Builders of small automatic machines (feeders, labellers, pick-and-place axes) need a compact AC servo motor that starts and stops quickly and bolts on to a standard 60 mm flange. It drives a pulley or coupling directly and runs from a 230 V servo drive in a separate cabinet. The drive limits the current over time, reads an incremental encoder with commutation signals, and has cables with circular plastic connectors. Machines stand in halls at up to 40 °C and are hosed down. This is a middle-priced product: cost matters, but not ahead of bearing life or a steady encoder signal.

| Need | Target or limit |
|---|---|
| Volume | 20,000 a year |
| Rated output, top speed | 0.35 kW, 6000 rpm |
| Torque | 0.84 N m continuous, on a 250 × 250 × 6 mm aluminium plate at 40 °C; 2.2 N m peak |
| Drive | 230 V class, 325 V bus; 2.3 A rms continuous, 7.9 A crest |
| Rotor inertia | At most 2.5 × 10⁻⁵ kg m² |
| Encoder | 2000 lines, index, three commutation signals, 5 V |
| Shaft load | 196 N radial, 21.5 mm before the mounting face; 78 N axial, either way |
| Bearing life | 10,000 h at 6000 rpm under these loads |
| Mounting | 60 mm square; four M5 screws on a 70 mm circle; pilot 50 h7, 3 mm high |
| Room before the pilot | 32 mm across, up to 8 mm from the mounting face |
| Shaft | 12 h6, 4 mm key, tip 30 mm from the mounting face, at least 20 mm free |
| Length behind the mounting face | At most 85 mm |
| Height, flange edge to top of cable outlets | At most 80 mm |
| Mass with leads | At most 1.1 kg |
| Protection | IP65 with a shaft seal, which is an option |
| Leads | 1 m each; size 13 connector for power, size 17 for feedback |

## Design

### What the loads ask for

The radial load overhangs the front bearing. With bearing centres 4.9 and 47.5 mm behind the mounting face, the front one carries 196 × 69 / 42.6 = 317 N and the rear one 121 N. The 12 mm shaft sees its highest bending stress at its shoulder, 7 mm before the mounting face: 196 × 14.5 / 170 mm³ = 17 MPa. Even tripled at the sharp corner, that is little against C45's fatigue limit of about 250 MPa, so the interface and the bearings set the shaft's sizes.

At 5000 rpm, 0.35 kW takes 0.67 N m. This is below the continuous 0.84 N m and leaves room for iron loss. The hard part is to get 0.84 N m out of a 60 mm square without too much heat.

### Short end turns

A distributed winding runs smoothly, but its end turns cross other phases and would stand about 12 mm out of each end. Coils on single teeth need 5.9 mm, so they take less copper and leave room behind them, inside a 76 mm body, for the connection ring and the winding's socket. Turns of 12 mm would run into that socket. I take twelve teeth and eight poles.

Next is how to wind them. In a one-piece stator a winding needle needs a lane about 2 mm wide down each slot. The coils stand only 0.3 to 0.7 mm off the slot's middle, so most of the fifteen layers would lose two wires: about 28 turns of 90. The same torque from the copper that is left makes nearly half as much heat again, about 78 W against 54 W. So the stator is twelve segments, each wound in the open and then closed tongue in groove. The price is 816 small laminations a motor, which call for a progressive die.

### Torque from the drive's current

Each coil has 90 turns of 0.425 mm wire, with four in series a phase. I estimate the magnets' flux linkage at 0.050 Wb at 100 °C, and about a tenth more when cold.

- Continuous: 1.5 × 4 pole pairs × 0.050 × 2.0 A × √2 = 0.85 N m, just over the 0.84 needed.
- Peak: the same sum at 7.9 A gives 2.37 N m. Saturation should leave about 2.2.
- Speed: at 6000 rpm the back EMF between lines is 2513 × 0.050 × √3 = 218 V crest, or about 240 V with cold magnets, under the 325 V bus. The winding's inductance adds to this under load and is still to be calculated.
- Heat: 3 × 3.3 Ω × 2.0² = 40 W cold, about 54 W hot.

Liners of PET film, laminated with aramid paper, lap the PPS end insulators by 2 mm, which is the creepage path from wire to iron.

### A small, light rotor

A solid steel cylinder of the rotor's size, 30.4 × 23.8 mm, has 1.6 × 10⁻⁵ kg m². With the plates, bearings and disc I expect 1.8 × 10⁻⁵. A 35 mm rotor would give more torque but reach about 2.9 × 10⁻⁵, over the limit.

Sixteen neodymium magnets sit in two rows on a laminated core. Eight poles and twelve teeth cog every 15°, so the rows stand 7.5° apart to cancel it. The core's locating tab is 3.75° off a pole, so one lamination serves both halves: the second half is turned over. At 6000 rpm a 1.8 g magnet pulls with about 10 N. Glue holds it, and 0.2 mm of glass tape backs the glue up. The clear air gap is 0.4 mm.

### Bearings, and which one locates

The front bearing is a 6002. With a load rating of 5.6 kN its life is (5600 / 317)³ million turns, about 15,000 h. The rear one is a 6000. A 45 N wave washer in front preloads both, so under a push the rear one carries 123 N axially beside its 121 N. That is an equivalent load of about 274 N and some 13,000 h.

Locating the shaft in front would put 54 mm of steel shaft and aluminium housing between the fixed point and the encoder disc. Over 80 K they differ by 0.05 mm, an eighth of the optical gap. Locating it at the rear leaves 12 mm and 0.01 mm. The rear outer ring is also bonded into its seat, because its retaining ring has 0.1 mm of play that a pull would use up.

### Housing in four pieces

A die-cast barrel with 1.5° of draft would lose 0.86 mm of radius over 32.7 mm, and the wall beside the stator is only 2.1 mm. An extruded 6063 frame has no draft; it is sawn, bored, tapped for the earth screw and painted. It is shrunk over the stator with 0.09 mm of interference, of which 0.04 mm is left after an 80 K rise. A dowel clocks the stator.

The front shield, rear shield and encoder cover are die-cast A380, turned and milled at the fits. Four M3 screws clamp frame and shields together. The rear bearing's hub reaches inside the winding's connection ring, which saves length. In front, a 27 mm boss holds the seat for a 14 × 24 × 5 lip seal.

### An encoder that is set while it runs

A 33 mm glass disc turns 0.4 mm above a detector chip. Its steel hub sits on a round stub, so the disc can be turned to match the magnets. The main board has holes over the detector's screws, and the dust ring has a notch for the hub's key. Both are therefore adjusted live, the disc with the rotor held by direct current. Base plate and dust ring carry the boards.

### Leads and water

Both leads leave through moulded PBT caps on one flat. Each jacket carries a crimp ring and is potted in its cap, so the cap takes any pull. The phases end in a keyed plug that mates as the power cap is lowered. Earth has its own screw in the frame. The feedback wires make a slack loop to a 15-way plug.

Silicone gaskets under the caps are squeezed by about a fifth, set by metal sleeves round the screws. The cover's 1 mm O-ring has 0.8 mm of room. Sealant closes the frame's two joints.

### Bought parts

Bearings, magnets, retaining rings, screws, code disc, detector, emitter, connectors and the hot-surface sign are catalogue or supplier parts.

### Assembly and service

1. Wind the segments, close the ring, solder the connection ring, varnish, and shrink on the frame.
2. Bond the bearing into the rear shield, seat the shield, and guide in the finished rotor.
3. Add the shaft's retaining ring, wave washer, front shield and tie screws.
4. Build the encoder, plug in its lead, set it live, and close the cover.
5. Fit the earth lug and the caps, then the connectors.

For service, the cover comes off to the rear on the slack of its wires. A damaged lead is replaced together with its potted cap.

### Check against the brief

| Target | Verdict |
|---|---|
| 20,000 a year | Not shown: 16.3 million stator laminations and 240,000 coils a year need cycle times worked out; tooling not costed |
| 0.35 kW, 0.84 and 2.2 N m | Calculated; to be tested on the plate |
| 6000 rpm on the drive | Back EMF calculated, about 240 V of 325 V with cold magnets; the inductance's share is still to be calculated, and the speed tested |
| Drive current | 2.0 A rms and 7.9 A crest calculated; no margin at peak, so the saturation must be computed before release |
| Inertia | About 1.8 × 10⁻⁵ kg m²; to be tested |
| Encoder | Met: 2000 lines, index, commutation, 5 V; the signal under push and pull is to be tested |
| Shaft load | Met: 17 MPa in bending, 51 at the corner, of about 250; of a 78 N pull, 33 N is left for the rear bearing's bond, 0.05 MPa on its 650 mm² |
| Bearing life | Fatigue life calculated at about 13,000 h for the rear bearing; the grease is yet to be specified, and its life in the heat is to be calculated and tested |
| Mounting and shaft | Met in size: 60 mm square, 5.5 mm holes on 70 mm, pilot 50 × 3 mm, shaft 12 mm, key 4 mm, tip at 30 mm, 23 mm free of 20 asked; h7 and h6 must go on the drawings |
| Room before the pilot | Met: 29 of 32 mm across at the boss's root, 7 of 8 mm out |
| Length | Met: 76 of 85 mm |
| Height | Met: 72.6 of 80 mm |
| Mass | Met: 0.95 of 1.1 kg |
| IP65 | To be tested, for the body, and only with the lip seal fitted |
| Leads and connectors | Sizes 13 and 17 and the 1 m power lead met; feedback lead missed: drawn about 0.9 m long with its connector, it must grow by 0.1 m |
| Middle price | Not costed; parts and assembly must be, before release |

Weak spots:

- As delivered without the lip seal, the shaft opening is not IP65, so a motor that is hosed down needs the seal. The connectors are drawn without seals: they must lie in a dry box or give way to a sealed series.
- There is no thermal switch, so the winding relies on the drive's current limit. At the drive's full 2.3 A the copper would make 54 × (2.3 / 2.0)² = 71 W, so the instructions set the continuous limit to what 0.84 N m takes in the test on the plate, about 2.0 A rms.
- I expect the housing to stay just under 100 °C at full rating, and the encoder's socket is good for 105 °C. Metal that hot burns a hand at a touch, so a yellow hot-surface sign sits on the flat rear of the encoder cover, clear of the leads, and the instructions tell the machine's builder to keep the motor out of reach. The socket's 5 K of margin is a guess: the heat inside the cover has to be worked out, and a 125 °C socket and plug fitted if it passes 105 °C.
- Between push and pull on the shaft the optical gap may change by about 0.12 mm of its 0.4 mm, which needs a test.

design.py (build123d, millimetres) builds the pieces and their assembly, and ends with product, the parts list, where each made piece names the folder of its shop programs. Its other words: bodies: what moves as one, the first standing still; joins: how the copies of a body hold; joints: a tree, each at 0 in the pose drawn; flexible: thin and springy; cables: drawn only; order: each copy with the way it comes from, and how far; show: about six seconds of the product at work; yearly: how many are made in a year; spec: the ratings, loads, sizes and flows of such a product; drives: what moves each axis; tools: tool points with their payload. Part 1 of 3:

FILE: design.py
"""AC servo motor, 60 mm flange, 0.35 kW, 6000 rpm, with a 2000-line encoder and two 1 m leads."""

import math
from functools import cache

from build123d import *

# Pieces of the motor's body have z along the shaft, measured back from the mounting face, and y toward the cable caps.

FLANGE, EAR, EAR_CUT = 60, 6, 3.3
BOLT_CIRCLE, BOLT_HOLE = 70, 5.5
PILOT_D, PILOT_H = 50, 3
BOSS_D, BOSS_H = 27, 7
SEAL_D, SEAL_FLOOR, LIP_D = 24, -2, 18  # seat of the optional 14 x 24 x 5 lip seal

# Body
FRAME_START, FRAME_END, SHIELD_END, BODY_END = 11, 43.7, 53.5, 76
FRAME_HALF, NOTCH, NOTCH_R, EDGE_R = 29.6, 19.5, 6, 1.5
DRAFT, CORE_DRAFT = 1.5, 3
TIE_X, TIE_Y, TIE_SEAT, TIE_HOLE, TIE_POCKET_R, TIE_WASHER_T = 16.7, 26.4, 48.7, 3.4, 3.2, 0.7
TIE_TAP, TIE_DRILL, COVER_TAP, COVER_DRILL = 8.1, 8.9, 5.8, 6.6
POWER_TAP, POWER_DRILL, FEEDBACK_TAP, FEEDBACK_DRILL = 4.4, 5.1, 5, 5.7
PAD_HALF, PAD_TOP, PAD_END = 13.9, 29.6, 73.5
COVER_D, COVER_EDGE_R, COVER_BLEND_R, COVER_FLANGE, COVER_WALL, COVER_DRAFT = 55.4, 2.5, 1.5, 3.8, 2, 1.1
COVER_SCREW_X, COVER_SCREW_Y, COVER_SEAT, SPOTFACE_D, COVER_HOLE = 26.2, 16, 56.5, 5.2, 2.9
FRONT_GROW = FLANGE / 2 - FRAME_HALF
FIT = 0.03  # play of a spigot in its bore
FRONT_SPIGOT_D, SPIGOT_L, POCKET_D = 54, 2, 51.8
FRONT_FLOOR, FRONT_HUB_D, FRONT_HUB_END, RIB, RIB_END = 0.5, 37, 8.2, 2, 6
HAUNCH_R, HAUNCH_END = 21.3, 4  # the pocket's corner slopes, and leaves 2.8 of wall at the pilot's root
REAR_FLOOR, REAR_HUB_D, REAR_HUB_START, REAR_LIP_D = 51, 30.6, 41.2, 22
COVER_BORE, COVER_BORE_L, COVER_SPIGOT_L, BASE_PILOT_D = 51, 3.8, 3.4, 46
ORING_BORE, ORING_CORD, ORING_ROOT, ORING_GROOVE, ORING_Z = 49, 1, 49.4, 1.4, 55.3
POST_FACE, POST_R, POST_D = 48.5, 19, 7
EARTH_X, EARTH_Z, LUG_T, LOCK_WASHER_T = -7.6, 40.2, 0.6, 0.4  # on a bare spot of the frame, under the power cap
WINDOW_W, WINDOW_L, WINDOW_Z, WINDOW_DEPTH = 13.6, 5, 48, 6
LEAD_HOLE_D, LEAD_HOLE_Z, LEAD_HOLE_DEPTH = 7, 68.8, 5.6
LABEL_L, LABEL_H, LABEL_T, LABEL_Z = 27, 21, 0.15, 27.5
SIGN_SIDE, SIGN_R = 25, 1.5  # the hot-surface sign, on the encoder cover's rear

# Bearings (bore, outside, width, outside of the inner ring) and what holds them
FRONT_BEARING, FRONT_BEARING_Z = (15, 32, 9, 20.4), 0.4
REAR_BEARING, REAR_BEARING_Z = (10, 26, 8, 15.1), 43.5
FRONT_SEAT_D = FRONT_BEARING[1] + 0.01  # the outer ring slides
REAR_SEAT_D = REAR_BEARING[1] + 0.02  # room for the compound that bonds the outer ring
WAVE_FLOOR, WAVE_BORE, WAVE_D, WAVE_T = -0.8, 26.5, 31.6, 0.35
BORE_RING_D, BORE_RING_T, BORE_GROOVE_W = 27.2, 1.2, 1.3  # DIN 472, 26 bore
SHAFT_RING_D, SHAFT_RING_T, SHAFT_GROOVE_W = 9.6, 1, 1.1  # DIN 471, 10 shaft

# Shaft: 12 h6 with a DIN 6885 key and a DIN 332 D M4 centre
SHAFT_D, TIP, SEAL_LAND_D = 12, -30, 14
KEY, KEY_L, KEYWAY_DEPTH, KEYWAY_L = 4, 17, 2.5, 18.2
TIP_THREAD, TIP_TAP, TIP_DRILL, TIP_MOUTH = 4, 8, 10, 5.2
STUB_CENTRE, CENTRE_ANGLE = 2.5, 60  # the shaft is ground between this centre and the tip's
CORE_KEYWAY, CORE_KEYWAY_DEPTH = 2.5, 1.2
COLLAR_D, CORE_SEAT_D, NECK_D, JOURNAL_END = 19, 16, 13, 54
STUB_D, STUB_END = 6, 65  # round, so that the disc can be turned to the magnets
KEY_TIE_Z, TIE_W, TIE_T = -20.3, 2.5, 1

# Stator: twelve segments, wound one by one and then closed into a ring
SLOTS, SHEETS, SHEET, STACK_START = 12, 68, 0.35, 14.5
STACK = SHEETS * SHEET
STACK_END, STACK_MID = STACK_START + STACK, STACK_START + STACK / 2
STATOR_D, STATOR_BORE, SHRINK_FIT = 55, 31.2, 0.09  # the frame grows 0.05 more than the stator in 80 K
TOOTH, SLOT_MOUTH, SHOE_R, TOOTH_NECK, SLOT_FLOOR, SLOT_R = 4.4, 1.6, 16.2, 16.65, 24, 0.4
TONGUE_AT, TONGUE_R, TONGUE_PLAY = 26.2, 0.6, 0.02
DOVETAIL_AT, DOVETAIL_FLOOR, DOVETAIL_NECK = 26, 3, 2.55  # behind the tooth, where the yoke carries least flux
DOWEL_D, DOWEL_L, DOWEL_ANGLE, DOWEL_WAY, DOWEL_WAY_END = 2.5, 16, 30, 2.6, 28.7
LINER_T, LINER_LAP, LINER_TIP, LINER_GAP, FLAP_END = 0.2, 2, 0.6, 0.05, 17  # the lap is the creepage path from the wire to the iron
WIRE, WIRE_LAYERS = 0.46, (4, 4, 5, 5, 5, 6, 6, 6, 7, 7, 7, 8, 8, 8, 8)  # over the enamel; layers from the bore outward
TURNS = sum(WIRE_LAYERS) - max(WIRE_LAYERS) // 2  # every second layer nests, and is one turn short
COIL_START, WIRE_BEND, TAIL_R, TAIL_ANGLE = 16.9, 0.5, 21.9, 5
BRIDGE = LINER_LAP + WIRE_BEND
INNER_CHEEK, INNER_CHEEK_H, CHEEK_R, CHEEK_W, CHEEK_H = 16, 4.3, 25.4, 11.6, 5.9
FOOT_R, FOOT_W, FOOT_H, FOOT_LUG = 26.9, 5, 1.2, 2.5
PEG_AT, PEG_D, PEG_H = 25.3, 1.9, 1.6
RING_Z, RING_T, RING_D, RING_BORE = STACK_END + CHEEK_H, 1, 49.8, 33.6
TAIL_HOLE, PHASE_HOLE, PHASE_PITCH, PHASE_PIN_Y = 0.8, 1, 4.2, 18.1
HEADER, HEADER_TOP, HEADER_DEPTH, NOSE, NOSE_PLAY = (12.6, 4.2, 7), 24.2, 4.5, (11.4, 3), 0.1  # the winding's keyed header, and its plug's nose

# Rotor
POLES, SKEW, CORE_D, CORE_RIB = 8, 7.5, 24.6, (0.8, 0.5)
MAGNET_T, MAGNET_EDGE, MAGNET_GAP, GLUE, WRAP_T = 2.7, 1.08, 0.9, 0.02, 0.2
MAGNET_L = STACK / 2 - 0.2  # the play between the two rows takes up the scatter of the stack
CORE_BORE, TAB, TAB_DEPTH = CORE_SEAT_D + 0.1, CORE_KEYWAY - 0.06, 1
PLATE_D, PLATE_T, PLATE_HOLES, PLATE_HOLE_D, PLATE_HOLE_R = 29, 1.5, 12, 2, 11.3
PRESS = 0.03
COLLAR_END = STACK_START - PLATE_T

# Encoder
BASE_T, BASE_HOLE_D, BASE_SCREW_HOLE, LINK_WINDOW, BASE_D = 3, 13, 2.9, (8, 3.2), BASE_PILOT_D - 0.2
BASE_TOP = SHIELD_END + BASE_T
FILM_T, FILM_NOTCH, FILM_LINK_NOTCH = 0.5, 3, 7
SENSOR_T, SENSOR_RADII, SENSOR_SPAN, SENSOR_SCREW_R, SENSOR_SCREW_ANGLES = 1, (9.5, 21.5), (212, 336), 19.1, (226, 321)
SENSOR_Z = BASE_TOP + FILM_T
SENSOR_TOP = SENSOR_Z + SENSOR_T
TRACK_R, TRACK_ANGLE, CHIP_H, LIGHT_GAP = 14.5, 270, 0.9, 0.4
DISC_Z, DISC_BORE, DISC_D, DISC_T = SENSOR_TOP + CHIP_H + LIGHT_GAP, 12, 33, 1
HUB_D, HUB_TAIL_D, HUB_FLANGE_D, HUB_FLANGE_T, SET_SCREW_Z = 11.7, 10, 16, 1.5, 62.7  # the disc is centred on its track and bonded to the flange
DUST_WALL, DUST_POST_D, DUST_POST_R, DUST_POST_ANGLES, DUST_DRAFT = 1.2, 5, 19.8, (20, 200), 1
DUST_PEG_HOLE, DUST_PEG_BOSS, DUST_PEG_R, DUST_PEG_ANGLES = 2, 3.6, 20.3, (145, 345)
EMITTER_Z, EMITTER_D, EMITTER_FLANGE_T, EMITTER_HOLE, HOLDER_D, HOLDER_L, HOLDER_T = 66.5, 4.7, 0.3, 0.7, 7, 4, 1.4  # TO-46 can
KEY_NOTCH_W, KEY_NOTCH_Z = 8, SET_SCREW_Z - 2
BOARD_Z, BOARD_T, BOARD_D, M2_HOLE, DRIVER_HOLE = 67.1, 1, 45, 2.2, 3.5
LINK_R, LINK_ANGLE, LINK_ROWS, LINK_PITCH, LINK_PIN, LINK_TAIL = 18.8, 294, 5, 1.27, 0.4, 0.8
LINK_HOLE, LINK_SPACER, LINK_SOCKET_HOLE, LINK_SOCKET, LINK_ENTRY = 0.65, 2.5, 0.7, 4.4, 3
SOCKET_Y, SOCKET, SOCKET_PITCH = 10, (20.5, 4.2, 3.4), 1.25  # Molex PicoBlade, 15 ways, side entry

# Cable caps: z up from the gasket, y toward the motor's rear, origin between the screws
POWER_GASKET, FEEDBACK_GASKET = (1.5, 1.2), (0.9, 0.7)  # free and fitted; the power cap's also bridges the frame's joint
LIMITER_D, LIMITER_BORE, LIMITER_FOOT_D = 3.5, 2.7, 4.4  # the screws clamp these metal sleeves, whose feet set the gasket's squeeze
GROMMET_WALL, GROMMET_L, GASKET_LIP, GASKET_LIP_PLAY = 0.85, 5.2, 0.7, 0.3
CAP_HALF, CAP_WALL, CAP_SCREW_X, CAP_SCALLOP_D, SCALLOP_WALL = 13.6, 1.6, 11, 5.8, 1
POWER_CAP_Z, POWER_CAP_H, POWER_SEAT, POWER_EXIT = 47.7, 11.8, 3.2, (0, -14.5, 5.6)
FEEDBACK_CAP_Z, FEEDBACK_CAP_H, FEEDBACK_SEAT, FEEDBACK_EXIT = 68.8, 9.1, 3.1, (-9.3, -8.2, 4.3)
POWER_LEAD, FEEDBACK_LEAD, SLEEVE_WALL, SLEEVE_NECK = 7.8, 6, 0.7, 1.9
SLEEVE_GRIP = 0.4  # the bores of the sleeve and of the crimp ring are so much under the lead
POWER_JACKET, FEEDBACK_JACKET, CRIMP_L, CRIMP_T, CRIMP_BACK = 5.5, 8.8, 2, 0.5, 0.3  # how far each jacket reaches into its cap, and its ring
POWER_RESIN, FEEDBACK_RESIN = 2.7, 0.5  # the upturned caps are filled to these levels
POWER_CORE, SIGNAL_CORE, CORE_SPREAD = 1.3, 0.8, 1.5
# Half outlines from the front to the rear, at the base, the knee and the top
POWER_CAP = ((0, ((CAP_HALF, -14.7), (CAP_HALF, 3.6), (10.8, 6.4))),
             (2.7, ((13.5, -14.6), (13.5, 3.5), (10.7, 6.2))),
             (POWER_CAP_H, ((10.9, -14.3), (10.9, 3), (9.3, 4.6))))
FEEDBACK_CAP = ((0, ((6.7, -11.1), (CAP_HALF, -4.2), (CAP_HALF, 2.9), (11.8, 4.7))),
                (2.9, ((6.6, -11), (13.5, -4.1), (13.5, 2.8), (11.7, 4.6))),
                (FEEDBACK_CAP_H, ((6.3, -10.6), (12.4, -4.5), (12.4, 2), (10.7, 3.7))))

# Circular plastic connectors, shell sizes 13 and 17: z back from the mouth
POWER_PLUG = dict(nose=20.6, bore=16.8, nose_l=10.3, flange=27.3, flats=22.4, body=21.4, body_end=20.7, thread=19.05, floor=12,
                  shell=22.8, ribs=24.4, neck=19.6, shell_l=25.5, collar=22, ring=18.6, way=13.6, screws=8.8, lead=POWER_LEAD, shrink=12,
                  turns=2, start=285, rows=(3, 3, 3), pitch=(3.9, 3.9), pin=1.6, pins=(1, 2, 3, 5))
FEEDBACK_PLUG = dict(nose=26.7, bore=21.8, nose_l=8.6, flange=33, flats=28.4, body=25.6, body_end=12, thread=23.8, floor=8,
                     shell=26.8, ribs=28.4, neck=22.4, shell_l=22.5, collar=26, ring=21, way=16.6, screws=10.6, lead=FEEDBACK_LEAD, shrink=1.5,
                     turns=3, start=245, rows=(3, 5, 6, 6, 5, 3), pitch=(3.05, 2.8), pin=1, pins=(*range(9, 21), 22, 23, 24))
PLUG_FLANGE_T, PLUG_THREAD_L, BAR_T, BAR_H, END_RING_L, LUG_H, SHELL_RIBS = 2.4, 8, 6, 2.5, 2.4, 1.5, 8
THREAD_STARTS, START_GAP, SHRINK_T = 3, 45, 0.4  # the front ring is open so many degrees at each start of the coupling thread
PIN_SEAT = 4
CLAMP_GRIP = 0.3  # a bar that is screwed down on its lugs presses so far into the sleeved lead

BUNDLE_D = 28.4  # the coiled leads, inside their tie

TIES = [(sx * TIE_X, sy * TIE_Y) for sx in (1, -1) for sy in (1, -1)]
COVER_SCREWS = [(sx * COVER_SCREW_X, sy * COVER_SCREW_Y) for sx in (1, -1) for sy in (1, -1)]
BASE_SCREWS = [(POST_R, 0), (-POST_R, 0)]
UP = (Align.CENTER, Align.CENTER, Align.MIN)
DOWN = (Align.CENTER, Align.CENTER, Align.MAX)


def polar(r, angle):
    return r * math.cos(math.radians(angle)), r * math.sin(math.radians(angle))


def lean(length, angle):
    return length * math.tan(math.radians(angle))


def at_height(shape, z):
    """The edges of a shape that lie flat at that z."""
    return shape.edges().filter_by(lambda e: abs(e.bounding_box().min.Z - z) < 1e-4 and abs(e.bounding_box().max.Z - z) < 1e-4)


def turned(points):
    """A solid of revolution about z, from its (radius, z) corners."""
    with BuildPart() as part:
        with BuildSketch(Plane.XZ):
            Polygon(*points, align=None)
        revolve(axis=Axis.Z)
    return part.part


def tapped(d, pitch, tap, drill):
    """The room of a blind tapped hole along +z: the thread at its major diameter, the tap drill and its point."""
    r = (d - pitch) / 2
    return turned([(0, 0), (d / 2, 0), (d / 2, tap), (r, tap), (r, drill), (0, drill + lean(r, 20))])


def body_outline(z, grow=0.0):
    """The motor's square, with its corners notched for the mounting screws."""
    half, notch = FRAME_HALF + grow, NOTCH + grow
    with BuildSketch(Plane.XY.offset(z)) as outline:
        Rectangle(2 * half, 2 * half)
        with GridLocations(2 * notch + half, 2 * notch + half, 2, 2):
            RectangleRounded(half, half, NOTCH_R - grow, mode=Mode.SUBTRACT)
        fillet(outline.vertices().filter_by(lambda v: abs(max(abs(v.X), abs(v.Y)) - half) < 1e-6), EDGE_R + grow)
    return outline.sketch


# ---------------------------------------------------------------- housings

@cache
def front_shield_outside():
    with BuildPart() as part:
        with BuildSketch() as flange:
            Rectangle(FLANGE, FLANGE)
            chamfer(flange.vertices(), EAR_CUT)
            fillet(flange.vertices(), EDGE_R)
        extrude(amount=EAR, taper=DRAFT)
        loft([body_outline(z, FRONT_GROW - lean(z, DRAFT)) for z in (EAR, FRAME_START)], ruled=True)
        with BuildSketch(Plane.XY.offset(-PILOT_H)):
            Circle(PILOT_D / 2)
        extrude(amount=PILOT_H)
        with BuildSketch(Plane.XY.offset(-PILOT_H)):
            Circle(BOSS_D / 2 + lean(BOSS_H - PILOT_H, CORE_DRAFT))
        extrude(amount=PILOT_H - BOSS_H, taper=CORE_DRAFT)
        fillet(at_height(part.part, -PILOT_H).sort_by(SortBy.RADIUS)[0], 0.8)
    return part.part


@cache
def front_shield_pocket():
    """The cored room round the bearing hub, between six ribs."""
    mouth = FRAME_START + SPIGOT_L + 1
    with BuildPart() as part:
        with BuildSketch(Plane.XZ) as section:
            Polygon((FRONT_HUB_D / 2 + lean(FRONT_HUB_END - FRONT_FLOOR, CORE_DRAFT), FRONT_FLOOR), (HAUNCH_R, FRONT_FLOOR),
                    (POCKET_D / 2 - lean(mouth - HAUNCH_END, CORE_DRAFT), HAUNCH_END), (POCKET_D / 2, mouth),
                    (FRONT_HUB_D / 2 - lean(mouth - FRONT_HUB_END, CORE_DRAFT), mouth), align=None)
            fillet(section.vertices().filter_by(lambda v: v.Y < FRONT_HUB_END), 1.2)
        revolve(axis=Axis.Z)
        with BuildSketch(Plane.XY.offset(RIB_END)):
            with PolarLocations((FRONT_HUB_D + POCKET_D) / 4, 6):
                Rectangle(12, RIB)
        extrude(amount=-RIB_END, taper=-CORE_DRAFT, mode=Mode.SUBTRACT)
    return part.part


def make_front_shield():
    seat, spigot, end = FRONT_SEAT_D / 2, (FRONT_SPIGOT_D - FIT) / 2, FRAME_START + SPIGOT_L
    with BuildPart() as part:
        add(front_shield_outside())
        chamfer(at_height(part.part, -PILOT_H).sort_by(SortBy.RADIUS)[-1], 0.3)
        add(turned([(0, FRAME_START), (spigot, FRAME_START), (spigot, end - 0.4), (spigot - 0.4, end), (0, end)]))
        add(front_shield_pocket(), mode=Mode.SUBTRACT)
        add(turned([(0, -BOSS_H), (SEAL_D / 2 + 0.4, -BOSS_H), (SEAL_D / 2, -BOSS_H + 0.4), (SEAL_D / 2, SEAL_FLOOR), (LIP_D / 2, SEAL_FLOOR),
                    (LIP_D / 2, WAVE_FLOOR), (seat, WAVE_FLOOR), (seat, FRONT_HUB_END - 0.5), (seat + 0.5, FRONT_HUB_END),
                    (FRONT_HUB_D / 2 + 1, FRONT_HUB_END), (FRONT_HUB_D / 2 + 1, end), (0, end)]), mode=Mode.SUBTRACT)
        with PolarLocations(BOLT_CIRCLE / 2, 4, 45):
            Cylinder(BOLT_HOLE / 2, EAR, align=UP, mode=Mode.SUBTRACT)
        with Locations([Location((x, y, FRAME_START), (180, 0, 0)) for x, y in TIES]):
            add(tapped(3, 0.5, TIE_TAP, TIE_DRILL), mode=Mode.SUBTRACT)
    return part.part


def top_face(x, z):
    """A place on the flat under the cable caps, with z pointing into the metal."""
    return Location((x, PAD_TOP, z), (90, 0, 0))


def dowel_way():
    """Extruded with the frame; it clocks the stator."""
    with BuildSketch() as groove:
        with PolarLocations(DOWEL_WAY_END - DOWEL_WAY, 1, DOWEL_ANGLE):
            RectangleRounded(2 * DOWEL_WAY, DOWEL_WAY, 0.5)
    return groove.sketch


def make_frame():
    front, rear = FRONT_SPIGOT_D / 2, STATOR_D / 2
    with BuildPart() as part:
        extrude(body_outline(FRAME_START), amount=FRAME_END - FRAME_START)
        with Locations(TIES):
            Cylinder(TIE_HOLE / 2, FRAME_END, align=UP, mode=Mode.SUBTRACT)
        add(turned([(0, FRAME_START), (front + 0.3, FRAME_START), (front, FRAME_START + 0.3), (front, STACK_START), (rear, STACK_START),
                    (rear, FRAME_END - 0.4), (rear + 0.4, FRAME_END), (0, FRAME_END)]), mode=Mode.SUBTRACT)
        extrude(dowel_way(), amount=FRAME_END, mode=Mode.SUBTRACT)
        with Locations(top_face(EARTH_X, EARTH_Z)):
            Cylinder(1.5, FRAME_HALF / 2, align=UP, mode=Mode.SUBTRACT)
    return part.part


@cache
def rear_shield_outside(start=FRAME_END, end=SHIELD_END):
    with BuildPart() as part:
        loft([body_outline(z, lean(SHIELD_END - z, DRAFT)) for z in (start, end)], ruled=True)
        with BuildSketch(Plane.XY.offset(TIE_SEAT)):
            with GridLocations(2 * (TIE_X - TIE_POCKET_R) + 12.4, 2 * (TIE_Y - TIE_POCKET_R) + 12, 2, 2):
                RectangleRounded(12, 12, TIE_POCKET_R - 0.2)
        extrude(amount=SHIELD_END - TIE_SEAT + 1, taper=-DRAFT, mode=Mode.SUBTRACT)
    return part.part


@cache
def rear_shield_pocket():
    """The cored room round the bearing hub, less a rib and the posts for the encoder's screws."""
    mouth = REAR_HUB_START - 1
    with BuildPart() as part:
        with BuildSketch(Plane.XZ) as section:
            Polygon((REAR_HUB_D / 2, mouth), (POCKET_D / 2, mouth), (POCKET_D / 2 - lean(REAR_FLOOR - mouth, CORE_DRAFT), REAR_FLOOR),
                    (REAR_HUB_D / 2 + lean(REAR_FLOOR - mouth, CORE_DRAFT), REAR_FLOOR), align=None)
            fillet(section.vertices().group_by(Axis.Y)[-1], 1)
        revolve(axis=Axis.Z)
        for angle, width in ((0, POST_D), (180, POST_D), (270, RIB)):
            with BuildSketch(Plane.XY.offset(POST_FACE)):
                with PolarLocations(POST_R + 1, 1, angle):
                    Rectangle(13, width)
            extrude(amount=REAR_FLOOR - POST_FACE + 1, taper=-CORE_DRAFT, mode=Mode.SUBTRACT)
    return part.part


def make_rear_shield():
    spigot, start, seat = (STATOR_D - FIT) / 2, FRAME_END - SPIGOT_L, REAR_SEAT_D / 2
    ring, end, shoulder = (COVER_BORE - 2 * FIT) / 2, SHIELD_END + COVER_SPIGOT_L, REAR_BEARING_Z + REAR_BEARING[2]
    a, b, groove = ORING_Z - ORING_GROOVE / 2, ORING_Z + ORING_GROOVE / 2, REAR_BEARING_Z - BORE_GROOVE_W
    with BuildPart() as part:
        add(rear_shield_outside())
        add(turned([(0, REAR_HUB_START), (REAR_HUB_D / 2 + 1, REAR_HUB_START), (REAR_HUB_D / 2 + 1, start), (spigot - 0.4, start),
                    (spigot, start + 0.4), (spigot, FRAME_END), (0, FRAME_END)]))
        add(turned([(BASE_PILOT_D / 2, SHIELD_END), (ring, SHIELD_END), (ring, a), (ORING_ROOT / 2, a), (ORING_ROOT / 2, b), (ring, b),
                    (ring, end - 0.4), (ring - 0.4, end), (BASE_PILOT_D / 2 + 0.3, end), (BASE_PILOT_D / 2, end - 0.3)]))
        add(rear_shield_pocket(), mode=Mode.SUBTRACT)
        add(turned([(0, REAR_HUB_START), (seat + 0.3, REAR_HUB_START), (seat, REAR_HUB_START + 0.3), (seat, groove), (BORE_RING_D / 2, groove),
                    (BORE_RING_D / 2, REAR_BEARING_Z), (seat, REAR_BEARING_Z), (seat, shoulder), (REAR_LIP_D / 2, shoulder),
                    (REAR_LIP_D / 2, SHIELD_END), (0, SHIELD_END)]), mode=Mode.SUBTRACT)
        with Locations((0, PAD_TOP, FRAME_END)):
            Box(FLANGE, 1, FLANGE, align=(Align.CENTER, Align.MIN, Align.MIN), mode=Mode.SUBTRACT)
        with BuildSketch(Plane(top_face(0, WINDOW_Z))):
            SlotOverall(WINDOW_W, WINDOW_L)
        extrude(amount=WINDOW_DEPTH, mode=Mode.SUBTRACT)
        for points, d in ((TIES, TIE_HOLE), (BASE_SCREWS, 2.5)):
            with Locations([(x, y, FRAME_END) for x, y in points]):
                Cylinder(d / 2, SHIELD_END - FRAME_END, align=UP, mode=Mode.SUBTRACT)
        with Locations([Location((x, y, SHIELD_END), (180, 0, 0)) for x, y in COVER_SCREWS]):
            add(tapped(2.5, 0.45, COVER_TAP, COVER_DRILL), mode=Mode.SUBTRACT)
        with Locations([top_face(s * CAP_SCREW_X, POWER_CAP_Z) for s in (1, -1)]):
            add(tapped(2.5, 0.45, POWER_TAP, POWER_DRILL), mode=Mode.SUBTRACT)
    return part.part


@cache
def cover_outside():
    with BuildPart() as part:
        with BuildSketch(Plane.XY.offset(SHIELD_END)):
            Circle(COVER_D / 2)
        extrude(amount=BODY_END - SHIELD_END, taper=COVER_DRAFT)
        fillet(at_height(part.part, BODY_END), COVER_EDGE_R)
        with BuildSketch(Plane.XY.offset(SHIELD_END)):
            Rectangle(2 * PAD_HALF, PAD_TOP + 0.8, align=(Align.CENTER, Align.MIN))
        extrude(amount=PAD_END - SHIELD_END, taper=COVER_DRAFT)
        with BuildSketch(Plane.XY.offset(SHIELD_END)):
            RectangleRounded(2 * FRAME_HALF, 2 * NOTCH, EDGE_R)
        extrude(amount=COVER_FLANGE, taper=2.5)
        valleys = part.edges().filter_by(GeomType.LINE, reverse=True).filter_by(lambda e: e.bounding_box().size.Z > COVER_FLANGE - 0.1)
        fillet(valleys, COVER_BLEND_R)
    return part.part


@cache
def cover_room():
    with BuildPart() as part:
        with BuildSketch(Plane.XY.offset(SHIELD_END - 1)):
            Circle(COVER_BORE / 2 - 0.3)
        extrude(amount=BODY_END - COVER_WALL - SHIELD_END + 1, taper=2.1)
        fillet(part.edges().sort_by(Axis.Z)[-1], 1.5)
    return part.part


def make_encoder_cover():
    r, depth = COVER_BORE / 2, SHIELD_END + COVER_BORE_L
    with BuildPart() as part:
        add(cover_outside())
        add(cover_room(), mode=Mode.SUBTRACT)
        add(turned([(0, SHIELD_END), (r + 0.3, SHIELD_END), (r, SHIELD_END + 0.8), (r, depth), (r - 1, depth + 1), (0, depth + 1)]), mode=Mode.SUBTRACT)
        with Locations((0, PAD_TOP, SHIELD_END)):
            Box(FLANGE, 2, FLANGE, align=(Align.CENTER, Align.MIN, Align.MIN), mode=Mode.SUBTRACT)
        with Locations([(x, y, COVER_SEAT) for x, y in COVER_SCREWS]):
            Cylinder(SPOTFACE_D / 2, 1, align=UP, mode=Mode.SUBTRACT)
            Cylinder(COVER_HOLE / 2, COVER_SEAT - SHIELD_END, align=DOWN, mode=Mode.SUBTRACT)
        with Locations(top_face(0, LEAD_HOLE_Z)):
            Cylinder(LEAD_HOLE_D / 2, LEAD_HOLE_DEPTH, align=UP, mode=Mode.SUBTRACT)
        with Locations([top_face(s * CAP_SCREW_X, FEEDBACK_CAP_Z) for s in (1, -1)]):
            add(tapped(2.5, 0.45, FEEDBACK_TAP, FEEDBACK_DRILL), mode=Mode.SUBTRACT)
    return part.part


def make_label():
    with BuildPart() as part:
        with BuildSketch():
            RectangleRounded(LABEL_L, LABEL_H, 1)
        extrude(amount=LABEL_T)
    return part.part


def make_warning_sign():
    """The housing nears 100 C at full rating."""
    with BuildPart() as part:
        with BuildSketch() as sign:
            Polygon(*[polar(SIGN_SIDE / math.sqrt(3), angle) for angle in (90, 210, 330)], align=None)
            fillet(sign.vertices(), SIGN_R)
        extrude(amount=LABEL_T)
    return part.part


# ---------------------------------------------------------------- stator

def slot_corners():
    """One side of the slot that lies about the x axis, from its mouth to the middle of its floor."""
    half = 180 / SLOTS
    on_tooth = lambda u: tuple(Vector(u, -TOOTH / 2).rotate(Axis.Z, half))[:2]
    return [(STATOR_BORE / 2 - 1, SLOT_MOUTH / 2), (SHOE_R, SLOT_MOUTH / 2), on_tooth(TOOTH_NECK), on_tooth(SLOT_FLOOR),
            (SLOT_FLOOR / math.cos(math.radians(half)), 0)]


def slot_outline():
    side = slot_corners()
    with BuildSketch() as slot:
        Polygon(*[(x, -y) for x, y in side[:-1]], *reversed(side), align=None)
        fillet(slot.vertices().filter_by(lambda v: v.X > STATOR_BORE / 2), SLOT_R)
    return slot.sketch


def dovetail(play=0.0):
    floor, neck, rim = DOVETAIL_FLOOR / 2 - play, DOVETAIL_NECK / 2 - play, STATOR_D / 2 + SHRINK_FIT
    with BuildSketch() as groove:
        Polygon((DOVETAIL_AT + play, -floor), (rim, -neck), (rim, neck), (DOVETAIL_AT + play, floor), align=None)
        fillet(groove.vertices().group_by(Axis.X)[0], 0.3)
    return groove.sketch


def make_stator_lamination():
    """One tooth, along x, with its share of the yoke: a tongue at one side, a groove at the other and a dovetail in its back."""
    half = 180 / SLOTS
    with BuildPart() as part:
        with BuildSketch():
            Circle((STATOR_D + SHRINK_FIT) / 2)
            Circle(STATOR_BORE / 2, mode=Mode.SUBTRACT)
            Polygon((0, 0), polar(STATOR_D, -half), polar(STATOR_D, half), align=None, mode=Mode.INTERSECT)
            with Locations(Rot(0, 0, -half), Rot(0, 0, half)):
                add(slot_outline(), mode=Mode.SUBTRACT)
            with Locations(polar(TONGUE_AT, half)):
                Circle(TONGUE_R)
            with Locations(polar(TONGUE_AT, -half)):
                Circle(TONGUE_R + TONGUE_PLAY, mode=Mode.SUBTRACT)
            add(dovetail(), mode=Mode.SUBTRACT)
        extrude(amount=SHEET)
    return part.part


def make_tooth_insulator():
    """Lies on the end of the tooth along x: a bridge for the wire between two cheeks, a lug in the dovetail, and a peg for the connection ring."""
    with BuildPart() as part:
        with BuildSketch(Plane.YZ.offset(COIL_START - 0.4)) as bridge:
            Rectangle(TOOTH, BRIDGE, align=(Align.CENTER, Align.MIN))
            fillet(bridge.vertices().group_by(Axis.Y)[-1], WIRE_BEND)
        extrude(amount=SLOT_FLOOR - COIL_START + 0.8)
        with BuildSketch(), Locations((INNER_CHEEK, 0)):
            Rectangle(COIL_START - INNER_CHEEK, TOOTH, align=(Align.MIN, Align.CENTER))
        extrude(amount=INNER_CHEEK_H, taper=0.6)
        for radius, width, height in ((CHEEK_R, CHEEK_W, CHEEK_H), (FOOT_R, FOOT_W, FOOT_H)):
            with BuildSketch():
                Circle(radius)
                with Locations((SLOT_FLOOR, 0)):
                    Rectangle(radius, width, align=(Align.MIN, Align.CENTER), mode=Mode.INTERSECT)
            extrude(amount=height, taper=0.6)
        with BuildSketch():
            add(dovetail(FIT))
            Circle(FOOT_R, mode=Mode.INTERSECT)
        extrude(amount=-FOOT_LUG)
        with BuildSketch(Plane.XY.offset(CHEEK_H)):
            Circle(PEG_AT)
            with Locations((PEG_AT, 0)):
                Circle(PEG_D / 2, mode=Mode.INTERSECT)
        extrude(amount=PEG_H, taper=CORE_DRAFT)
    return part.part


def liner_path():
    """The outside of the fold on the tooth's +y side: from the slot's mouth round the coil, to the flap that parts it from the next phase."""
    half = 180 / SLOTS
    floor = ((SLOT_FLOOR - LINER_GAP * math.sin(math.radians(half))) / math.cos(math.radians(half)), LINER_GAP)
    shoe, neck, *rest = [Vector(x, -y).rotate(Axis.Z, half) for x, y in (*slot_corners()[1:4], floor, (FLAP_END, LINER_GAP))]
    return [shoe + (shoe - neck).normalized() * LINER_TIP, neck, *rest]


def make_slot_liner():
    """Laps the insulator at each end of the stack."""
    with BuildPart() as part:
        with BuildSketch():
            with BuildLine():
                FilletPolyline(*liner_path(), radius=SLOT_R)
                offset(amount=LINER_T, side=Side.LEFT)
            make_face()
        extrude(amount=STACK / 2 + LINER_LAP, both=True)
    return part.part


TAILS = [polar(TAIL_R, s * TAIL_ANGLE) for s in (1, -1)]
PHASE_PINS = [(k * PHASE_PITCH, PHASE_PIN_Y) for k in (1, 0, -1)]


def make_coil():
    """The turns round the tooth along x, in layers that step with the slot, with its two tails."""
    inside, end, corner = TOOTH / 2 + LINER_T, COIL_START + len(WIRE_LAYERS) * WIRE, 0.35 * WIRE
    crowns = [(COIL_START + (k + 0.5) * WIRE, inside + WIRE + (n - 1) * WIRE * math.cos(math.radians(30))) for k, n in enumerate(WIRE_LAYERS)]
    with BuildPart() as part:
        with BuildSketch(Plane.YZ.offset(COIL_START), mode=Mode.PRIVATE) as window:
            RectangleRounded(2 * inside, STACK + 2 * BRIDGE, WIRE_BEND)
        with BuildSketch():
            Polygon((end - corner, inside), (end, inside + corner),
                    *dict.fromkeys((round(x + dx * WIRE, 4), round(y - dy, 4)) for x, y in reversed(crowns) for dx, dy in ((0.5, corner), (0, 0), (-0.5, corner))),
                    (COIL_START, inside), align=None)
        sweep(path=window.sketch.wire())
        with Locations([(x, y, STACK / 2 + CHEEK_H + RING_T + 0.5) for x, y in TAILS]):
            Cylinder(WIRE / 2, CHEEK_H - BRIDGE + RING_T, align=DOWN)
    return part.part


def make_connection_ring():
    """The notches in its rim take the insulators' pegs."""
    with BuildPart() as part:
        with BuildSketch():
            Circle(RING_D / 2)
            Circle(RING_BORE / 2, mode=Mode.SUBTRACT)
            with PolarLocations(PEG_AT, SLOTS):
                Circle(PEG_D / 2 + 0.05, mode=Mode.SUBTRACT)
            with PolarLocations(0, SLOTS), Locations(TAILS):
                Circle(TAIL_HOLE / 2, mode=Mode.SUBTRACT)
            with Locations(PHASE_PINS):
                Circle(PHASE_HOLE / 2, mode=Mode.SUBTRACT)
        extrude(amount=RING_T)
    return part.part


def make_stator_dowel():
    with BuildPart() as part:
        Cylinder(DOWEL_D / 2, DOWEL_L, align=UP)
        chamfer(part.edges().filter_by(GeomType.CIRCLE), 0.25)
    return part.part


def keyed_nose(play=0.0):
    """The winding plug's section; one corner is cut, so that it goes in one way only."""
    with BuildSketch() as nose:
        Rectangle(NOSE[0] + 2 * play, NOSE[1] + 2 * play)
        chamfer(nose.vertices().group_by(Axis.X)[-1].sort_by(Axis.Y)[-1], 1)
    return nose.sketch


def make_winding_header():
    """Lies on the connection ring with its mouth, at z = 0, toward the power cap; y points to the motor's rear."""
    ring = WINDOW_Z - RING_Z - RING_T
    with BuildPart() as part:
        Box(*HEADER, align=DOWN)
        with GridLocations(HEADER[0] - 1, 1, 2, 1):
            Box(1, ring, HEADER[2], align=(Align.CENTER, Align.MAX, Align.MAX))
        with Locations([(x, 0, y - HEADER_TOP) for x, y in PHASE_PINS]):
            Box(0.64, ring + RING_T + 0.5, 0.64, align=(Align.CENTER, Align.MAX, Align.CENTER))
        extrude(keyed_nose(NOSE_PLAY), amount=-HEADER_DEPTH, mode=Mode.SUBTRACT)
    return part.part


def make_earth_lug():
    with BuildPart() as part:
        with BuildSketch():
            Circle(2.75)
            Rectangle(6, 2.6, align=(Align.MIN, Align.CENTER))
            Circle(1.6, mode=Mode.SUBTRACT)
        extrude(amount=LUG_T)
        with BuildSketch(Plane.YZ.offset(4)):
            with Locations((0, 1.3)):
                Circle(1.3)
                Circle(0.7, mode=Mode.SUBTRACT)
        extrude(amount=3)
    return part.part


def make_lock_washer():
    """DIN 6798 A, as pressed flat."""
    with BuildPart() as part:
        with BuildSketch():
            Circle(3)
            Circle(1.6, mode=Mode.SUBTRACT)
            with PolarLocations(3, 9):
                Rectangle(1.4, 0.4, mode=Mode.SUBTRACT)
        extrude(amount=LOCK_WASHER_T)
    return part.part


# ---------------------------------------------------------------- rotor

def shaft_profile():
    """(radius, z) from the tip to the encoder's end."""
    front, rear = (FRONT_BEARING[0] + 0.01) / 2, (REAR_BEARING[0] + 0.01) / 2
    collar, core_end = FRONT_BEARING_Z + FRONT_BEARING[2], STACK_END + PLATE_T + 0.6
    groove, seat = REAR_BEARING_Z + REAR_BEARING[2], (CORE_SEAT_D + PRESS) / 2
    return [(SHAFT_D / 2 - 0.5, TIP), (SHAFT_D / 2, TIP + 0.5), (SHAFT_D / 2, -BOSS_H), (SEAL_LAND_D / 2 - 0.4, -BOSS_H), (SEAL_LAND_D / 2, -BOSS_H + 0.4),
            (SEAL_LAND_D / 2, -0.5), (front, FRONT_BEARING_Z), (front, collar), (COLLAR_D / 2 - 0.3, collar), (COLLAR_D / 2, collar + 0.3),
            (COLLAR_D / 2, COLLAR_END - 0.3), (COLLAR_D / 2 - 0.3, COLLAR_END), (seat, COLLAR_END), (seat, core_end - 0.6), (seat - 0.3, core_end),
            (NECK_D / 2, core_end), (NECK_D / 2, REAR_BEARING_Z), (rear, REAR_BEARING_Z), (rear, groove), (SHAFT_RING_D / 2, groove),
            (SHAFT_RING_D / 2, groove + SHAFT_GROOVE_W), (rear, groove + SHAFT_GROOVE_W), (rear, JOURNAL_END - 0.5), (rear - 0.3, JOURNAL_END),
            ((STUB_D - 0.02) / 2, JOURNAL_END), ((STUB_D - 0.02) / 2, STUB_END - 0.4), (STUB_D / 2 - 0.4, STUB_END)]


def centre_depth(mouth):
    return lean(mouth / 2, 90 - CENTRE_ANGLE / 2)


def make_shaft():
    with BuildPart() as part:
        add(turned([(0, TIP), *shaft_profile(), (0, STUB_END)]))
        with BuildSketch(Plane.XZ.offset(KEYWAY_DEPTH - SHAFT_D / 2)):
            with Locations((0, TIP)):
                SlotOverall(2 * KEYWAY_L, KEY, rotation=90)
        extrude(amount=-KEY, mode=Mode.SUBTRACT)
        with BuildSketch(Plane.XZ.offset(CORE_KEYWAY_DEPTH - CORE_SEAT_D / 2)):
            with Locations((0, REAR_BEARING_Z)):
                SlotCenterToCenter(2 * (REAR_BEARING_Z - STACK_START), CORE_KEYWAY, rotation=90)
        extrude(amount=-CORE_KEYWAY, mode=Mode.SUBTRACT)
        with Locations((0, 0, TIP)):
            add(tapped(TIP_THREAD, 0.7, TIP_TAP, TIP_DRILL), mode=Mode.SUBTRACT)
            Cone(TIP_MOUTH / 2, 0, centre_depth(TIP_MOUTH), align=UP, mode=Mode.SUBTRACT)
        with Locations((0, 0, STUB_END)):
            Cone(0, STUB_CENTRE / 2, centre_depth(STUB_CENTRE), align=DOWN, mode=Mode.SUBTRACT)
    return part.part


def make_key():
    with BuildPart() as part:
        with BuildSketch(Plane.XZ):
            Rectangle(KEY, KEY_L - KEY / 2, align=(Align.CENTER, Align.MIN))
            with Locations((0, KEY_L - KEY / 2)):
                Circle(KEY / 2)
        extrude(amount=-KEY)
        chamfer(part.edges().group_by(Axis.Y)[-1], 0.2)
    return part.part


def make_rotor_lamination():
    """Its tab is half the skew off a pole, so that the second half of the core, turned over, stands the whole skew from the first."""
    with BuildPart() as part:
        with BuildSketch():
            Circle(CORE_D / 2)
            with PolarLocations(CORE_D / 2, POLES, 180 / POLES):
                Rectangle(2 * CORE_RIB[1], CORE_RIB[0])
            Circle(CORE_BORE / 2, mode=Mode.SUBTRACT)
            with PolarLocations(CORE_SEAT_D / 2, 1, 90 + SKEW / 2):
                RectangleRounded(2 * TAB_DEPTH, TAB, 0.3)
        extrude(amount=SHEET)
    return part.part


def make_magnet():
    """Crowned: 0.4 as thick at its edges as in the middle."""
    inner, half = CORE_D / 2 + GLUE, 180 / POLES
    edge = lambda r, s: polar(r, s * (half - math.degrees(math.asin(MAGNET_GAP / 2 / r))))
    with BuildPart() as part:
        with BuildSketch():
            with BuildLine():
                ThreePointArc(edge(inner, -1), (inner, 0), edge(inner, 1))
                ThreePointArc(edge(inner + MAGNET_EDGE, -1), (CORE_D / 2 + MAGNET_T, 0), edge(inner + MAGNET_EDGE, 1))
                for s in (1, -1):
                    Line(edge(inner, s), edge(inner + MAGNET_EDGE, s))
            make_face()
        extrude(amount=MAGNET_L)
    return part.part


def ring(bore, outside, width):
    with BuildPart() as part:
        Cylinder(outside / 2, width, align=UP)
        Cylinder(bore / 2, width, align=UP, mode=Mode.SUBTRACT)
    return part.part


def make_rotor_wrap():
    return ring(CORE_D + 2 * MAGNET_T, CORE_D + 2 * (MAGNET_T + WRAP_T), STACK)


def make_balance_plate():
    """The small holes take balancing compound."""
    with BuildPart() as part:
        add(ring(CORE_SEAT_D, PLATE_D, PLATE_T))
        with PolarLocations(PLATE_HOLE_R, PLATE_HOLES):
            Hole(PLATE_HOLE_D / 2)
    return part.part


def ball_track(bearing):
    """The radius of the balls' circle, and of a ball."""
    bore, outside, *_ = bearing
    return (bore + outside) / 4, 0.14 * (outside - bore)


def inner_ring(bearing):
    (bore, _, width, land), (pitch, ball) = bearing, ball_track(bearing)
    with BuildPart() as part:
        add(ring(bore, land, width))
        with Locations((0, 0, width / 2)):
            Torus(pitch, ball + 0.03, mode=Mode.SUBTRACT)
    return part.part


def outer_ring(bearing):
    """With the balls and seals, as the bearing is sold."""
    (_, outside, width, land), (pitch, ball) = bearing, ball_track(bearing)
    with BuildPart() as part:
        add(ring(land + 0.2, outside, width))
        chamfer(part.edges().filter_by(GeomType.CIRCLE).group_by(SortBy.RADIUS)[-1], 0.3)
        with Locations((0, 0, width / 2)), PolarLocations(pitch, int(math.pi * pitch / ball * 0.6)):
            Sphere(ball)
        with Locations((0, 0, 0), (0, 0, width - 0.3)):
            Cylinder((land + outside) / 4 + 0.6, 0.3, align=UP, mode=Mode.SUBTRACT)
    return part.part


def make_front_bearing_inner():
    return inner_ring(FRONT_BEARING)


def make_front_bearing_outer():
    return outer_ring(FRONT_BEARING)


def make_rear_bearing_inner():
    return inner_ring(REAR_BEARING)


def make_rear_bearing_outer():
    return outer_ring(REAR_BEARING)


def make_wave_washer():
    swing, steps = (FRONT_BEARING_Z - WAVE_FLOOR + 0.2 - WAVE_T) / 2, 36
    rim = lambda d, z: Wire([Edge.make_spline([(*polar(d / 2, 360 * k / steps), z + swing * math.cos(6 * math.pi * k / steps)) for k in range(steps)],
                                               periodic=True, parameters=list(range(steps + 1)))])
    with BuildPart() as part:
        wave = Face.make_surface_from_curves(rim(WAVE_BORE, swing - 0.1), rim(WAVE_D, swing - 0.1))
        extrude(wave, amount=WAVE_T, dir=(0, 0, 1))
    return part.part


def make_bore_ring():
    r, beam, lug = BORE_RING_D / 2, 2.8, 3.8
    with BuildPart() as part:
        with BuildSketch():
            Circle(r)
            with Locations((0, 0.7)):
                Circle(r - beam + 0.7, mode=Mode.SUBTRACT)
            with PolarLocations(r - lug / 2 - 0.2, 2, 75, 60):
                Circle(lug / 2)
            Polygon((0, 0), polar(2 * r, 82), polar(2 * r, 98), align=None, mode=Mode.SUBTRACT)
            with PolarLocations(r - lug / 2 - 0.2, 2, 75, 60):
                Circle(1, mode=Mode.SUBTRACT)
        extrude(amount=BORE_RING_T)
    return part.part


def make_shaft_ring():
    r, beam, lug = SHAFT_RING_D / 2, 1.8, 3.3
    with BuildPart() as part:
        with BuildSketch():
            with Locations((0, -0.4)):
                Circle(r + beam - 0.4)
            with PolarLocations(r + lug / 2 - 0.1, 2, 70, 80):
                Circle(lug / 2)
            Circle(r, mode=Mode.SUBTRACT)
            Rectangle(1.2, 2 * r, align=(Align.CENTER, Align.MIN), mode=Mode.SUBTRACT)
            with PolarLocations(r + lug / 2 - 0.1, 2, 70, 80):
                Circle(0.75, mode=Mode.SUBTRACT)
        extrude(amount=SHAFT_RING_T)
    return part.part


def cable_tie(loop, width, head):
    """A band round that outline, with its ratchet head at that place."""
    with BuildPart() as part:
        with BuildSketch():
            add(offset(loop, TIE_T))
            with Locations(head):
                RectangleRounded(4.4, 3.6, 0.6)
            add(loop, mode=Mode.SUBTRACT)
        extrude(amount=width / 2, both=True)
        with BuildSketch():
            with Locations(head):
                RectangleRounded(4.4, 3.6, 0.6)
            add(loop, mode=Mode.SUBTRACT)
        extrude(amount=width / 2 + 0.8, both=True)
    return part.part


def make_key_tie():
    r, corner = SHAFT_D / 2, Vector(KEY / 2, SHAFT_D / 2 - KEYWAY_DEPTH + KEY)
    touch = polar(r, math.degrees(math.atan2(corner.Y, corner.X) - math.acos(r / corner.length)))
    with BuildSketch() as loop:
        Circle(r)
        Polygon(touch, (corner.X, corner.Y), (-corner.X, corner.Y), (-touch[0], touch[1]), align=None)
    return cable_tie(loop.sketch, TIE_W, (0, -r - 1.7))


# ---------------------------------------------------------------- encoder

DUST_POSTS = [polar(DUST_POST_R, a) for a in DUST_POST_ANGLES]
DUST_PEGS = [polar(DUST_PEG_R, a) for a in DUST_PEG_ANGLES]
SENSOR_SCREWS = [polar(SENSOR_SCREW_R, a) for a in SENSOR_SCREW_ANGLES]
TRACK = polar(TRACK_R, TRACK_ANGLE)
LINK_AT = Location((*polar(LINK_R, LINK_ANGLE), 0), LINK_ANGLE + 90)
LINK_PINS = [((k // 2 - (LINK_ROWS - 1) / 2) * LINK_PITCH, (k % 2 - 0.5) * LINK_PITCH) for k in range(2 * LINK_ROWS)]
EMITTER_PINS = [(TRACK[0] + s * 1.27, TRACK[1]) for s in (-1, 1)]


def make_o_ring():
    with BuildPart() as part:
        Torus((ORING_BORE + ORING_CORD) / 2, ORING_CORD / 2)
    return part.part

def make_encoder_base():
    with BuildPart() as part:
        with BuildSketch():
            Circle(BASE_D / 2)
            Circle(BASE_HOLE_D / 2, mode=Mode.SUBTRACT)
            with Locations(BASE_SCREWS):
                Circle(BASE_SCREW_HOLE / 2, mode=Mode.SUBTRACT)
            with Locations(DUST_POSTS + SENSOR_SCREWS):
                Circle(1, mode=Mode.SUBTRACT)
            with Locations(DUST_PEGS):
                Circle(DUST_PEG_HOLE / 2, mode=Mode.SUBTRACT)
            with Locations(LINK_AT):
                SlotOverall(*LINK_WINDOW, mode=Mode.SUBTRACT)
        extrude(amount=BASE_T)
    return part.part


def sensor_outline():
    (inner, outer), (a, b) = SENSOR_RADII, SENSOR_SPAN
    with BuildSketch() as sector:
        with BuildLine():
            for r in SENSOR_RADII:
                CenterArc((0, 0), r, a, b - a)
            for angle in SENSOR_SPAN:
                Line(polar(inner, angle), polar(outer, angle))
        make_face()
    return sector.sketch


def make_detector_film():
    """Stuck under the detector board, to keep its vias and tracks off the base."""
    outer = SENSOR_RADII[1]
    with BuildPart() as part:
        with BuildSketch():
            add(sensor_outline())
            for angle in SENSOR_SCREW_ANGLES:
                with PolarLocations(outer, 1, angle):
                    SlotCenterToCenter(2 * (outer - SENSOR_SCREW_R), FILM_NOTCH, mode=Mode.SUBTRACT)
            with PolarLocations(outer, 1, LINK_ANGLE):
                RectangleRounded(2 * (outer - LINK_R) + LINK_WINDOW[1], FILM_LINK_NOTCH, 1, mode=Mode.SUBTRACT)
        extrude(amount=FILM_T)
    return part.part


def make_detector_board():
    with BuildPart() as part:
        with BuildSketch():
            add(sensor_outline())
            with Locations(SENSOR_SCREWS):
                Circle(M2_HOLE / 2, mode=Mode.SUBTRACT)
            with Locations(LINK_AT), Locations(LINK_PINS):
                Circle(LINK_HOLE / 2, mode=Mode.SUBTRACT)
        extrude(amount=SENSOR_T)
    return part.part


def make_detector():
    with BuildPart() as part:
        Box(5, 5, CHIP_H, align=UP)
    return part.part


def make_link_pin():
    """One pin of the header on the detector board."""
    with BuildPart() as part:
        Box(LINK_PIN, LINK_PIN, BOARD_Z - LINK_SOCKET + LINK_ENTRY - SENSOR_Z + LINK_TAIL, align=UP)
    return part.part


def make_link_spacer():
    with BuildPart() as part:
        Box(LINK_ROWS * LINK_PITCH, 3.4, LINK_SPACER, align=UP)
        with Locations(LINK_PINS):
            Box(LINK_PIN, LINK_PIN, LINK_SPACER, align=UP, mode=Mode.SUBTRACT)
    return part.part


def make_link_socket():
    """Hangs under the main board, and pulls off the header with it."""
    with BuildPart() as part:
        Box(LINK_ROWS * LINK_PITCH + 0.4, 3, LINK_SOCKET, align=DOWN)
        with Locations(LINK_PINS):
            Box(LINK_PIN, LINK_PIN / 2, BOARD_T + LINK_TAIL, align=UP)
        with BuildSketch(Plane.XY.offset(-LINK_SOCKET)), Locations(LINK_PINS):
            Rectangle(LINK_PIN, LINK_PIN)
        extrude(amount=LINK_ENTRY + 0.6, mode=Mode.SUBTRACT)
        with BuildSketch(Plane.XY.offset(-LINK_SOCKET)), Locations(LINK_PINS):
            Rectangle(1, 1)
        extrude(amount=0.4, taper=40, mode=Mode.SUBTRACT)
    return part.part


def hub_profile():
    flange = DISC_Z - HUB_FLANGE_T
    return [(HUB_TAIL_D / 2, JOURNAL_END), (HUB_TAIL_D / 2, flange), (HUB_FLANGE_D / 2, flange), (HUB_FLANGE_D / 2, DISC_Z),
            (HUB_D / 2, DISC_Z), (HUB_D / 2, STUB_END - 0.3), (HUB_D / 2 - 0.3, STUB_END)]


def make_disc_hub():
    with BuildPart() as part:
        add(turned([(STUB_D / 2, JOURNAL_END + 0.5), (STUB_D / 2 + 0.5, JOURNAL_END), *hub_profile(), (STUB_D / 2, STUB_END)]))
        with Locations(Location((0, 0, SET_SCREW_Z), (-90, 0, 0))):
            Cylinder(1.5, HUB_D, align=UP, mode=Mode.SUBTRACT)
    return part.part


def make_code_disc():
    return ring(DISC_BORE, DISC_D, DISC_T)


DUST_SPLIT = EMITTER_Z - EMITTER_FLANGE_T


def key_notch():
    """Lets a hex key reach the hub's screw, and swing it, while the encoder is live."""
    with BuildPart() as part:
        with BuildSketch(Plane.XY.offset(KEY_NOTCH_Z)):
            with Locations((0, BASE_D / 2 - 1)):
                Rectangle(KEY_NOTCH_W, 5)
        extrude(amount=BOARD_Z - KEY_NOTCH_Z, taper=-CORE_DRAFT)
    return part.part


def make_dust_ring():
    """Carries the main board on two posts, and the emitter in a holder that reaches over the disc. Two pegs clock it to the base and the board."""
    outer, fall = BASE_D / 2, lean(DUST_SPLIT - BASE_TOP, DUST_DRAFT)
    peg, boss, way, top = DUST_PEG_HOLE / 2 - 0.05, DUST_PEG_BOSS / 2, EMITTER_D / 2 + 0.05, BOARD_Z + BOARD_T
    with BuildPart() as part:
        add(turned([(outer - DUST_WALL + fall, BASE_TOP), (outer - fall, BASE_TOP), (outer, DUST_SPLIT), (outer, BOARD_Z),
                    (outer - DUST_WALL, BOARD_Z), (outer - DUST_WALL, DUST_SPLIT)]))
        with Locations(DUST_POSTS):
            add(turned([(0, BASE_TOP), (DUST_POST_D / 2 - fall, BASE_TOP), (DUST_POST_D / 2, DUST_SPLIT), (DUST_POST_D / 2, BOARD_Z), (0, BOARD_Z)]))
            add(turned([(0, BASE_TOP), (M2_HOLE / 2 + fall, BASE_TOP), (M2_HOLE / 2, DUST_SPLIT), (M2_HOLE / 2, BOARD_Z), (0, BOARD_Z)]), mode=Mode.SUBTRACT)
        with Locations(DUST_PEGS):
            add(turned([(0, BASE_TOP - 2.4), (peg - 0.3, BASE_TOP - 2.4), (peg, BASE_TOP - 2), (peg, BASE_TOP), (boss - fall, BASE_TOP), (boss, DUST_SPLIT),
                        (boss, BOARD_Z), (peg, BOARD_Z), (peg, top), (peg - 0.3, top + 0.4), (0, top + 0.4)]))
        with BuildSketch(Plane.XY.offset(DUST_SPLIT)):
            with PolarLocations((TRACK_R + outer - DUST_WALL / 2) / 2, 1, TRACK_ANGLE):
                Rectangle(outer - DUST_WALL / 2 - TRACK_R, HOLDER_D - 1)
        extrude(amount=-HOLDER_T)
        with BuildSketch(Plane.XY.offset(DUST_SPLIT)):
            with Locations(TRACK):
                Circle(HOLDER_D / 2)
        extrude(amount=-HOLDER_L, taper=1)
        with Locations(TRACK):
            add(turned([(0, BASE_TOP), (way + fall, BASE_TOP), (way, DUST_SPLIT), (0, DUST_SPLIT)]), mode=Mode.SUBTRACT)
        add(key_notch(), mode=Mode.SUBTRACT)
    return part.part


def make_emitter():
    """A metal can with a glass lens, which makes the light of its point source parallel."""
    with BuildPart() as part:
        Cylinder(2.7, EMITTER_FLANGE_T, align=UP)
        Cylinder(EMITTER_D / 2, 3.8, align=UP)
        Cylinder(2, 5, align=UP)
        fillet(part.edges().sort_by(Axis.Z)[-1], 1.1)
        with GridLocations(2.54, 1, 2, 1):
            Cylinder(0.22, BOARD_Z + BOARD_T + LINK_TAIL - EMITTER_Z, align=DOWN)
    return part.part


def make_main_board():
    """A driver reaches the detector's screws through it, so that the detector is set while it is live."""
    with BuildPart() as part:
        with BuildSketch():
            Circle(BOARD_D / 2)
            for points, d in ((DUST_POSTS, M2_HOLE), (DUST_PEGS, DUST_PEG_HOLE), (SENSOR_SCREWS, DRIVER_HOLE), (EMITTER_PINS, EMITTER_HOLE)):
                with Locations(points):
                    Circle(d / 2, mode=Mode.SUBTRACT)
            with Locations(LINK_AT), Locations(LINK_PINS):
                Circle(LINK_SOCKET_HOLE / 2, mode=Mode.SUBTRACT)
        extrude(amount=BOARD_T)
    return part.part


def plug_nose(grip=0.0):
    """The plug's section inside its socket, with the two keys."""
    with BuildSketch(Plane.XZ) as nose:
        with Locations((0, SOCKET[2] / 2)):
            Rectangle(SOCKET[0] - 2, 2.3 + grip)
        with Locations((0, 1.1)):
            Rectangle(SOCKET[0] - 1 + grip, 0.8)
    return nose.sketch


def make_encoder_socket():
    """The mouth is at y = 0 and faces +y."""
    with BuildPart() as part:
        Box(*SOCKET, align=(Align.CENTER, Align.MAX, Align.MIN))
        extrude(plug_nose(), amount=3, dir=(0, -1, 0), mode=Mode.SUBTRACT)
    return part.part


def make_encoder_plug():
    with BuildPart() as part:
        extrude(plug_nose(grip=0.04), amount=3, dir=(0, -1, 0))
        with Locations((0, 0, 0.2)):
            Box(SOCKET[0], 2, SOCKET[2] - 0.2, align=(Align.CENTER, Align.MIN, Align.MIN))
        with BuildSketch(Plane.XZ.offset(-2)):
            with Locations((0, SOCKET[2] / 2)), GridLocations(SOCKET_PITCH, 1, 15, 1):
                Rectangle(0.9, 1.3)
        extrude(amount=1, mode=Mode.SUBTRACT)
    return part.part


# ---------------------------------------------------------------- caps

def cap_section(z, half, inset=0.0):
    with BuildSketch(Plane.XY.offset(z)) as section:
        Polygon(*half, *[(-x, y) for x, y in reversed(half)], align=None)
        if inset:
            offset(amount=-inset, kind=Kind.INTERSECTION)
        fillet(section.vertices(), 0.8)
    return section.sketch


def exit_plane(exit, heading):
    """Where a lead leaves its cap: z points outward."""
    return Plane(exit, x_dir=(0, 0, 1), z_dir=(*polar(1, heading), 0))


POWER_OUT, FEEDBACK_OUT = exit_plane(POWER_EXIT, -90), exit_plane(FEEDBACK_EXIT, -135)


def screw_slots(width, z=0.0):
    """Round each screw, and open to the cap's side."""
    with BuildSketch(Plane.XY.offset(z)) as slots:
        with GridLocations(2 * CAP_SCREW_X + 6, 1, 2, 1):
            SlotCenterToCenter(6, width)
    return slots.sketch


def cap_outside(rows, seat):
    with BuildPart() as part:
        loft([cap_section(z, half) for z, half in rows], ruled=True)
        fillet(at_height(part.part, rows[-1][0]), 0.7)
        extrude(screw_slots(CAP_SCALLOP_D, seat), amount=rows[-1][0], taper=-1, mode=Mode.SUBTRACT)
    return part.part


@cache
def cap_room(rows):
    (_, base), *_, (height, top) = rows
    with BuildPart() as part:
        loft([cap_section(0, base, CAP_WALL), cap_section(height - CAP_WALL + 0.2, top, CAP_WALL - 0.2)], ruled=True)
        fillet(part.faces().sort_by(Axis.Z)[-1].edges(), 0.5)
        extrude(screw_slots(CAP_SCALLOP_D + 2 * SCALLOP_WALL), amount=height, taper=-1, mode=Mode.SUBTRACT)
    return part.part
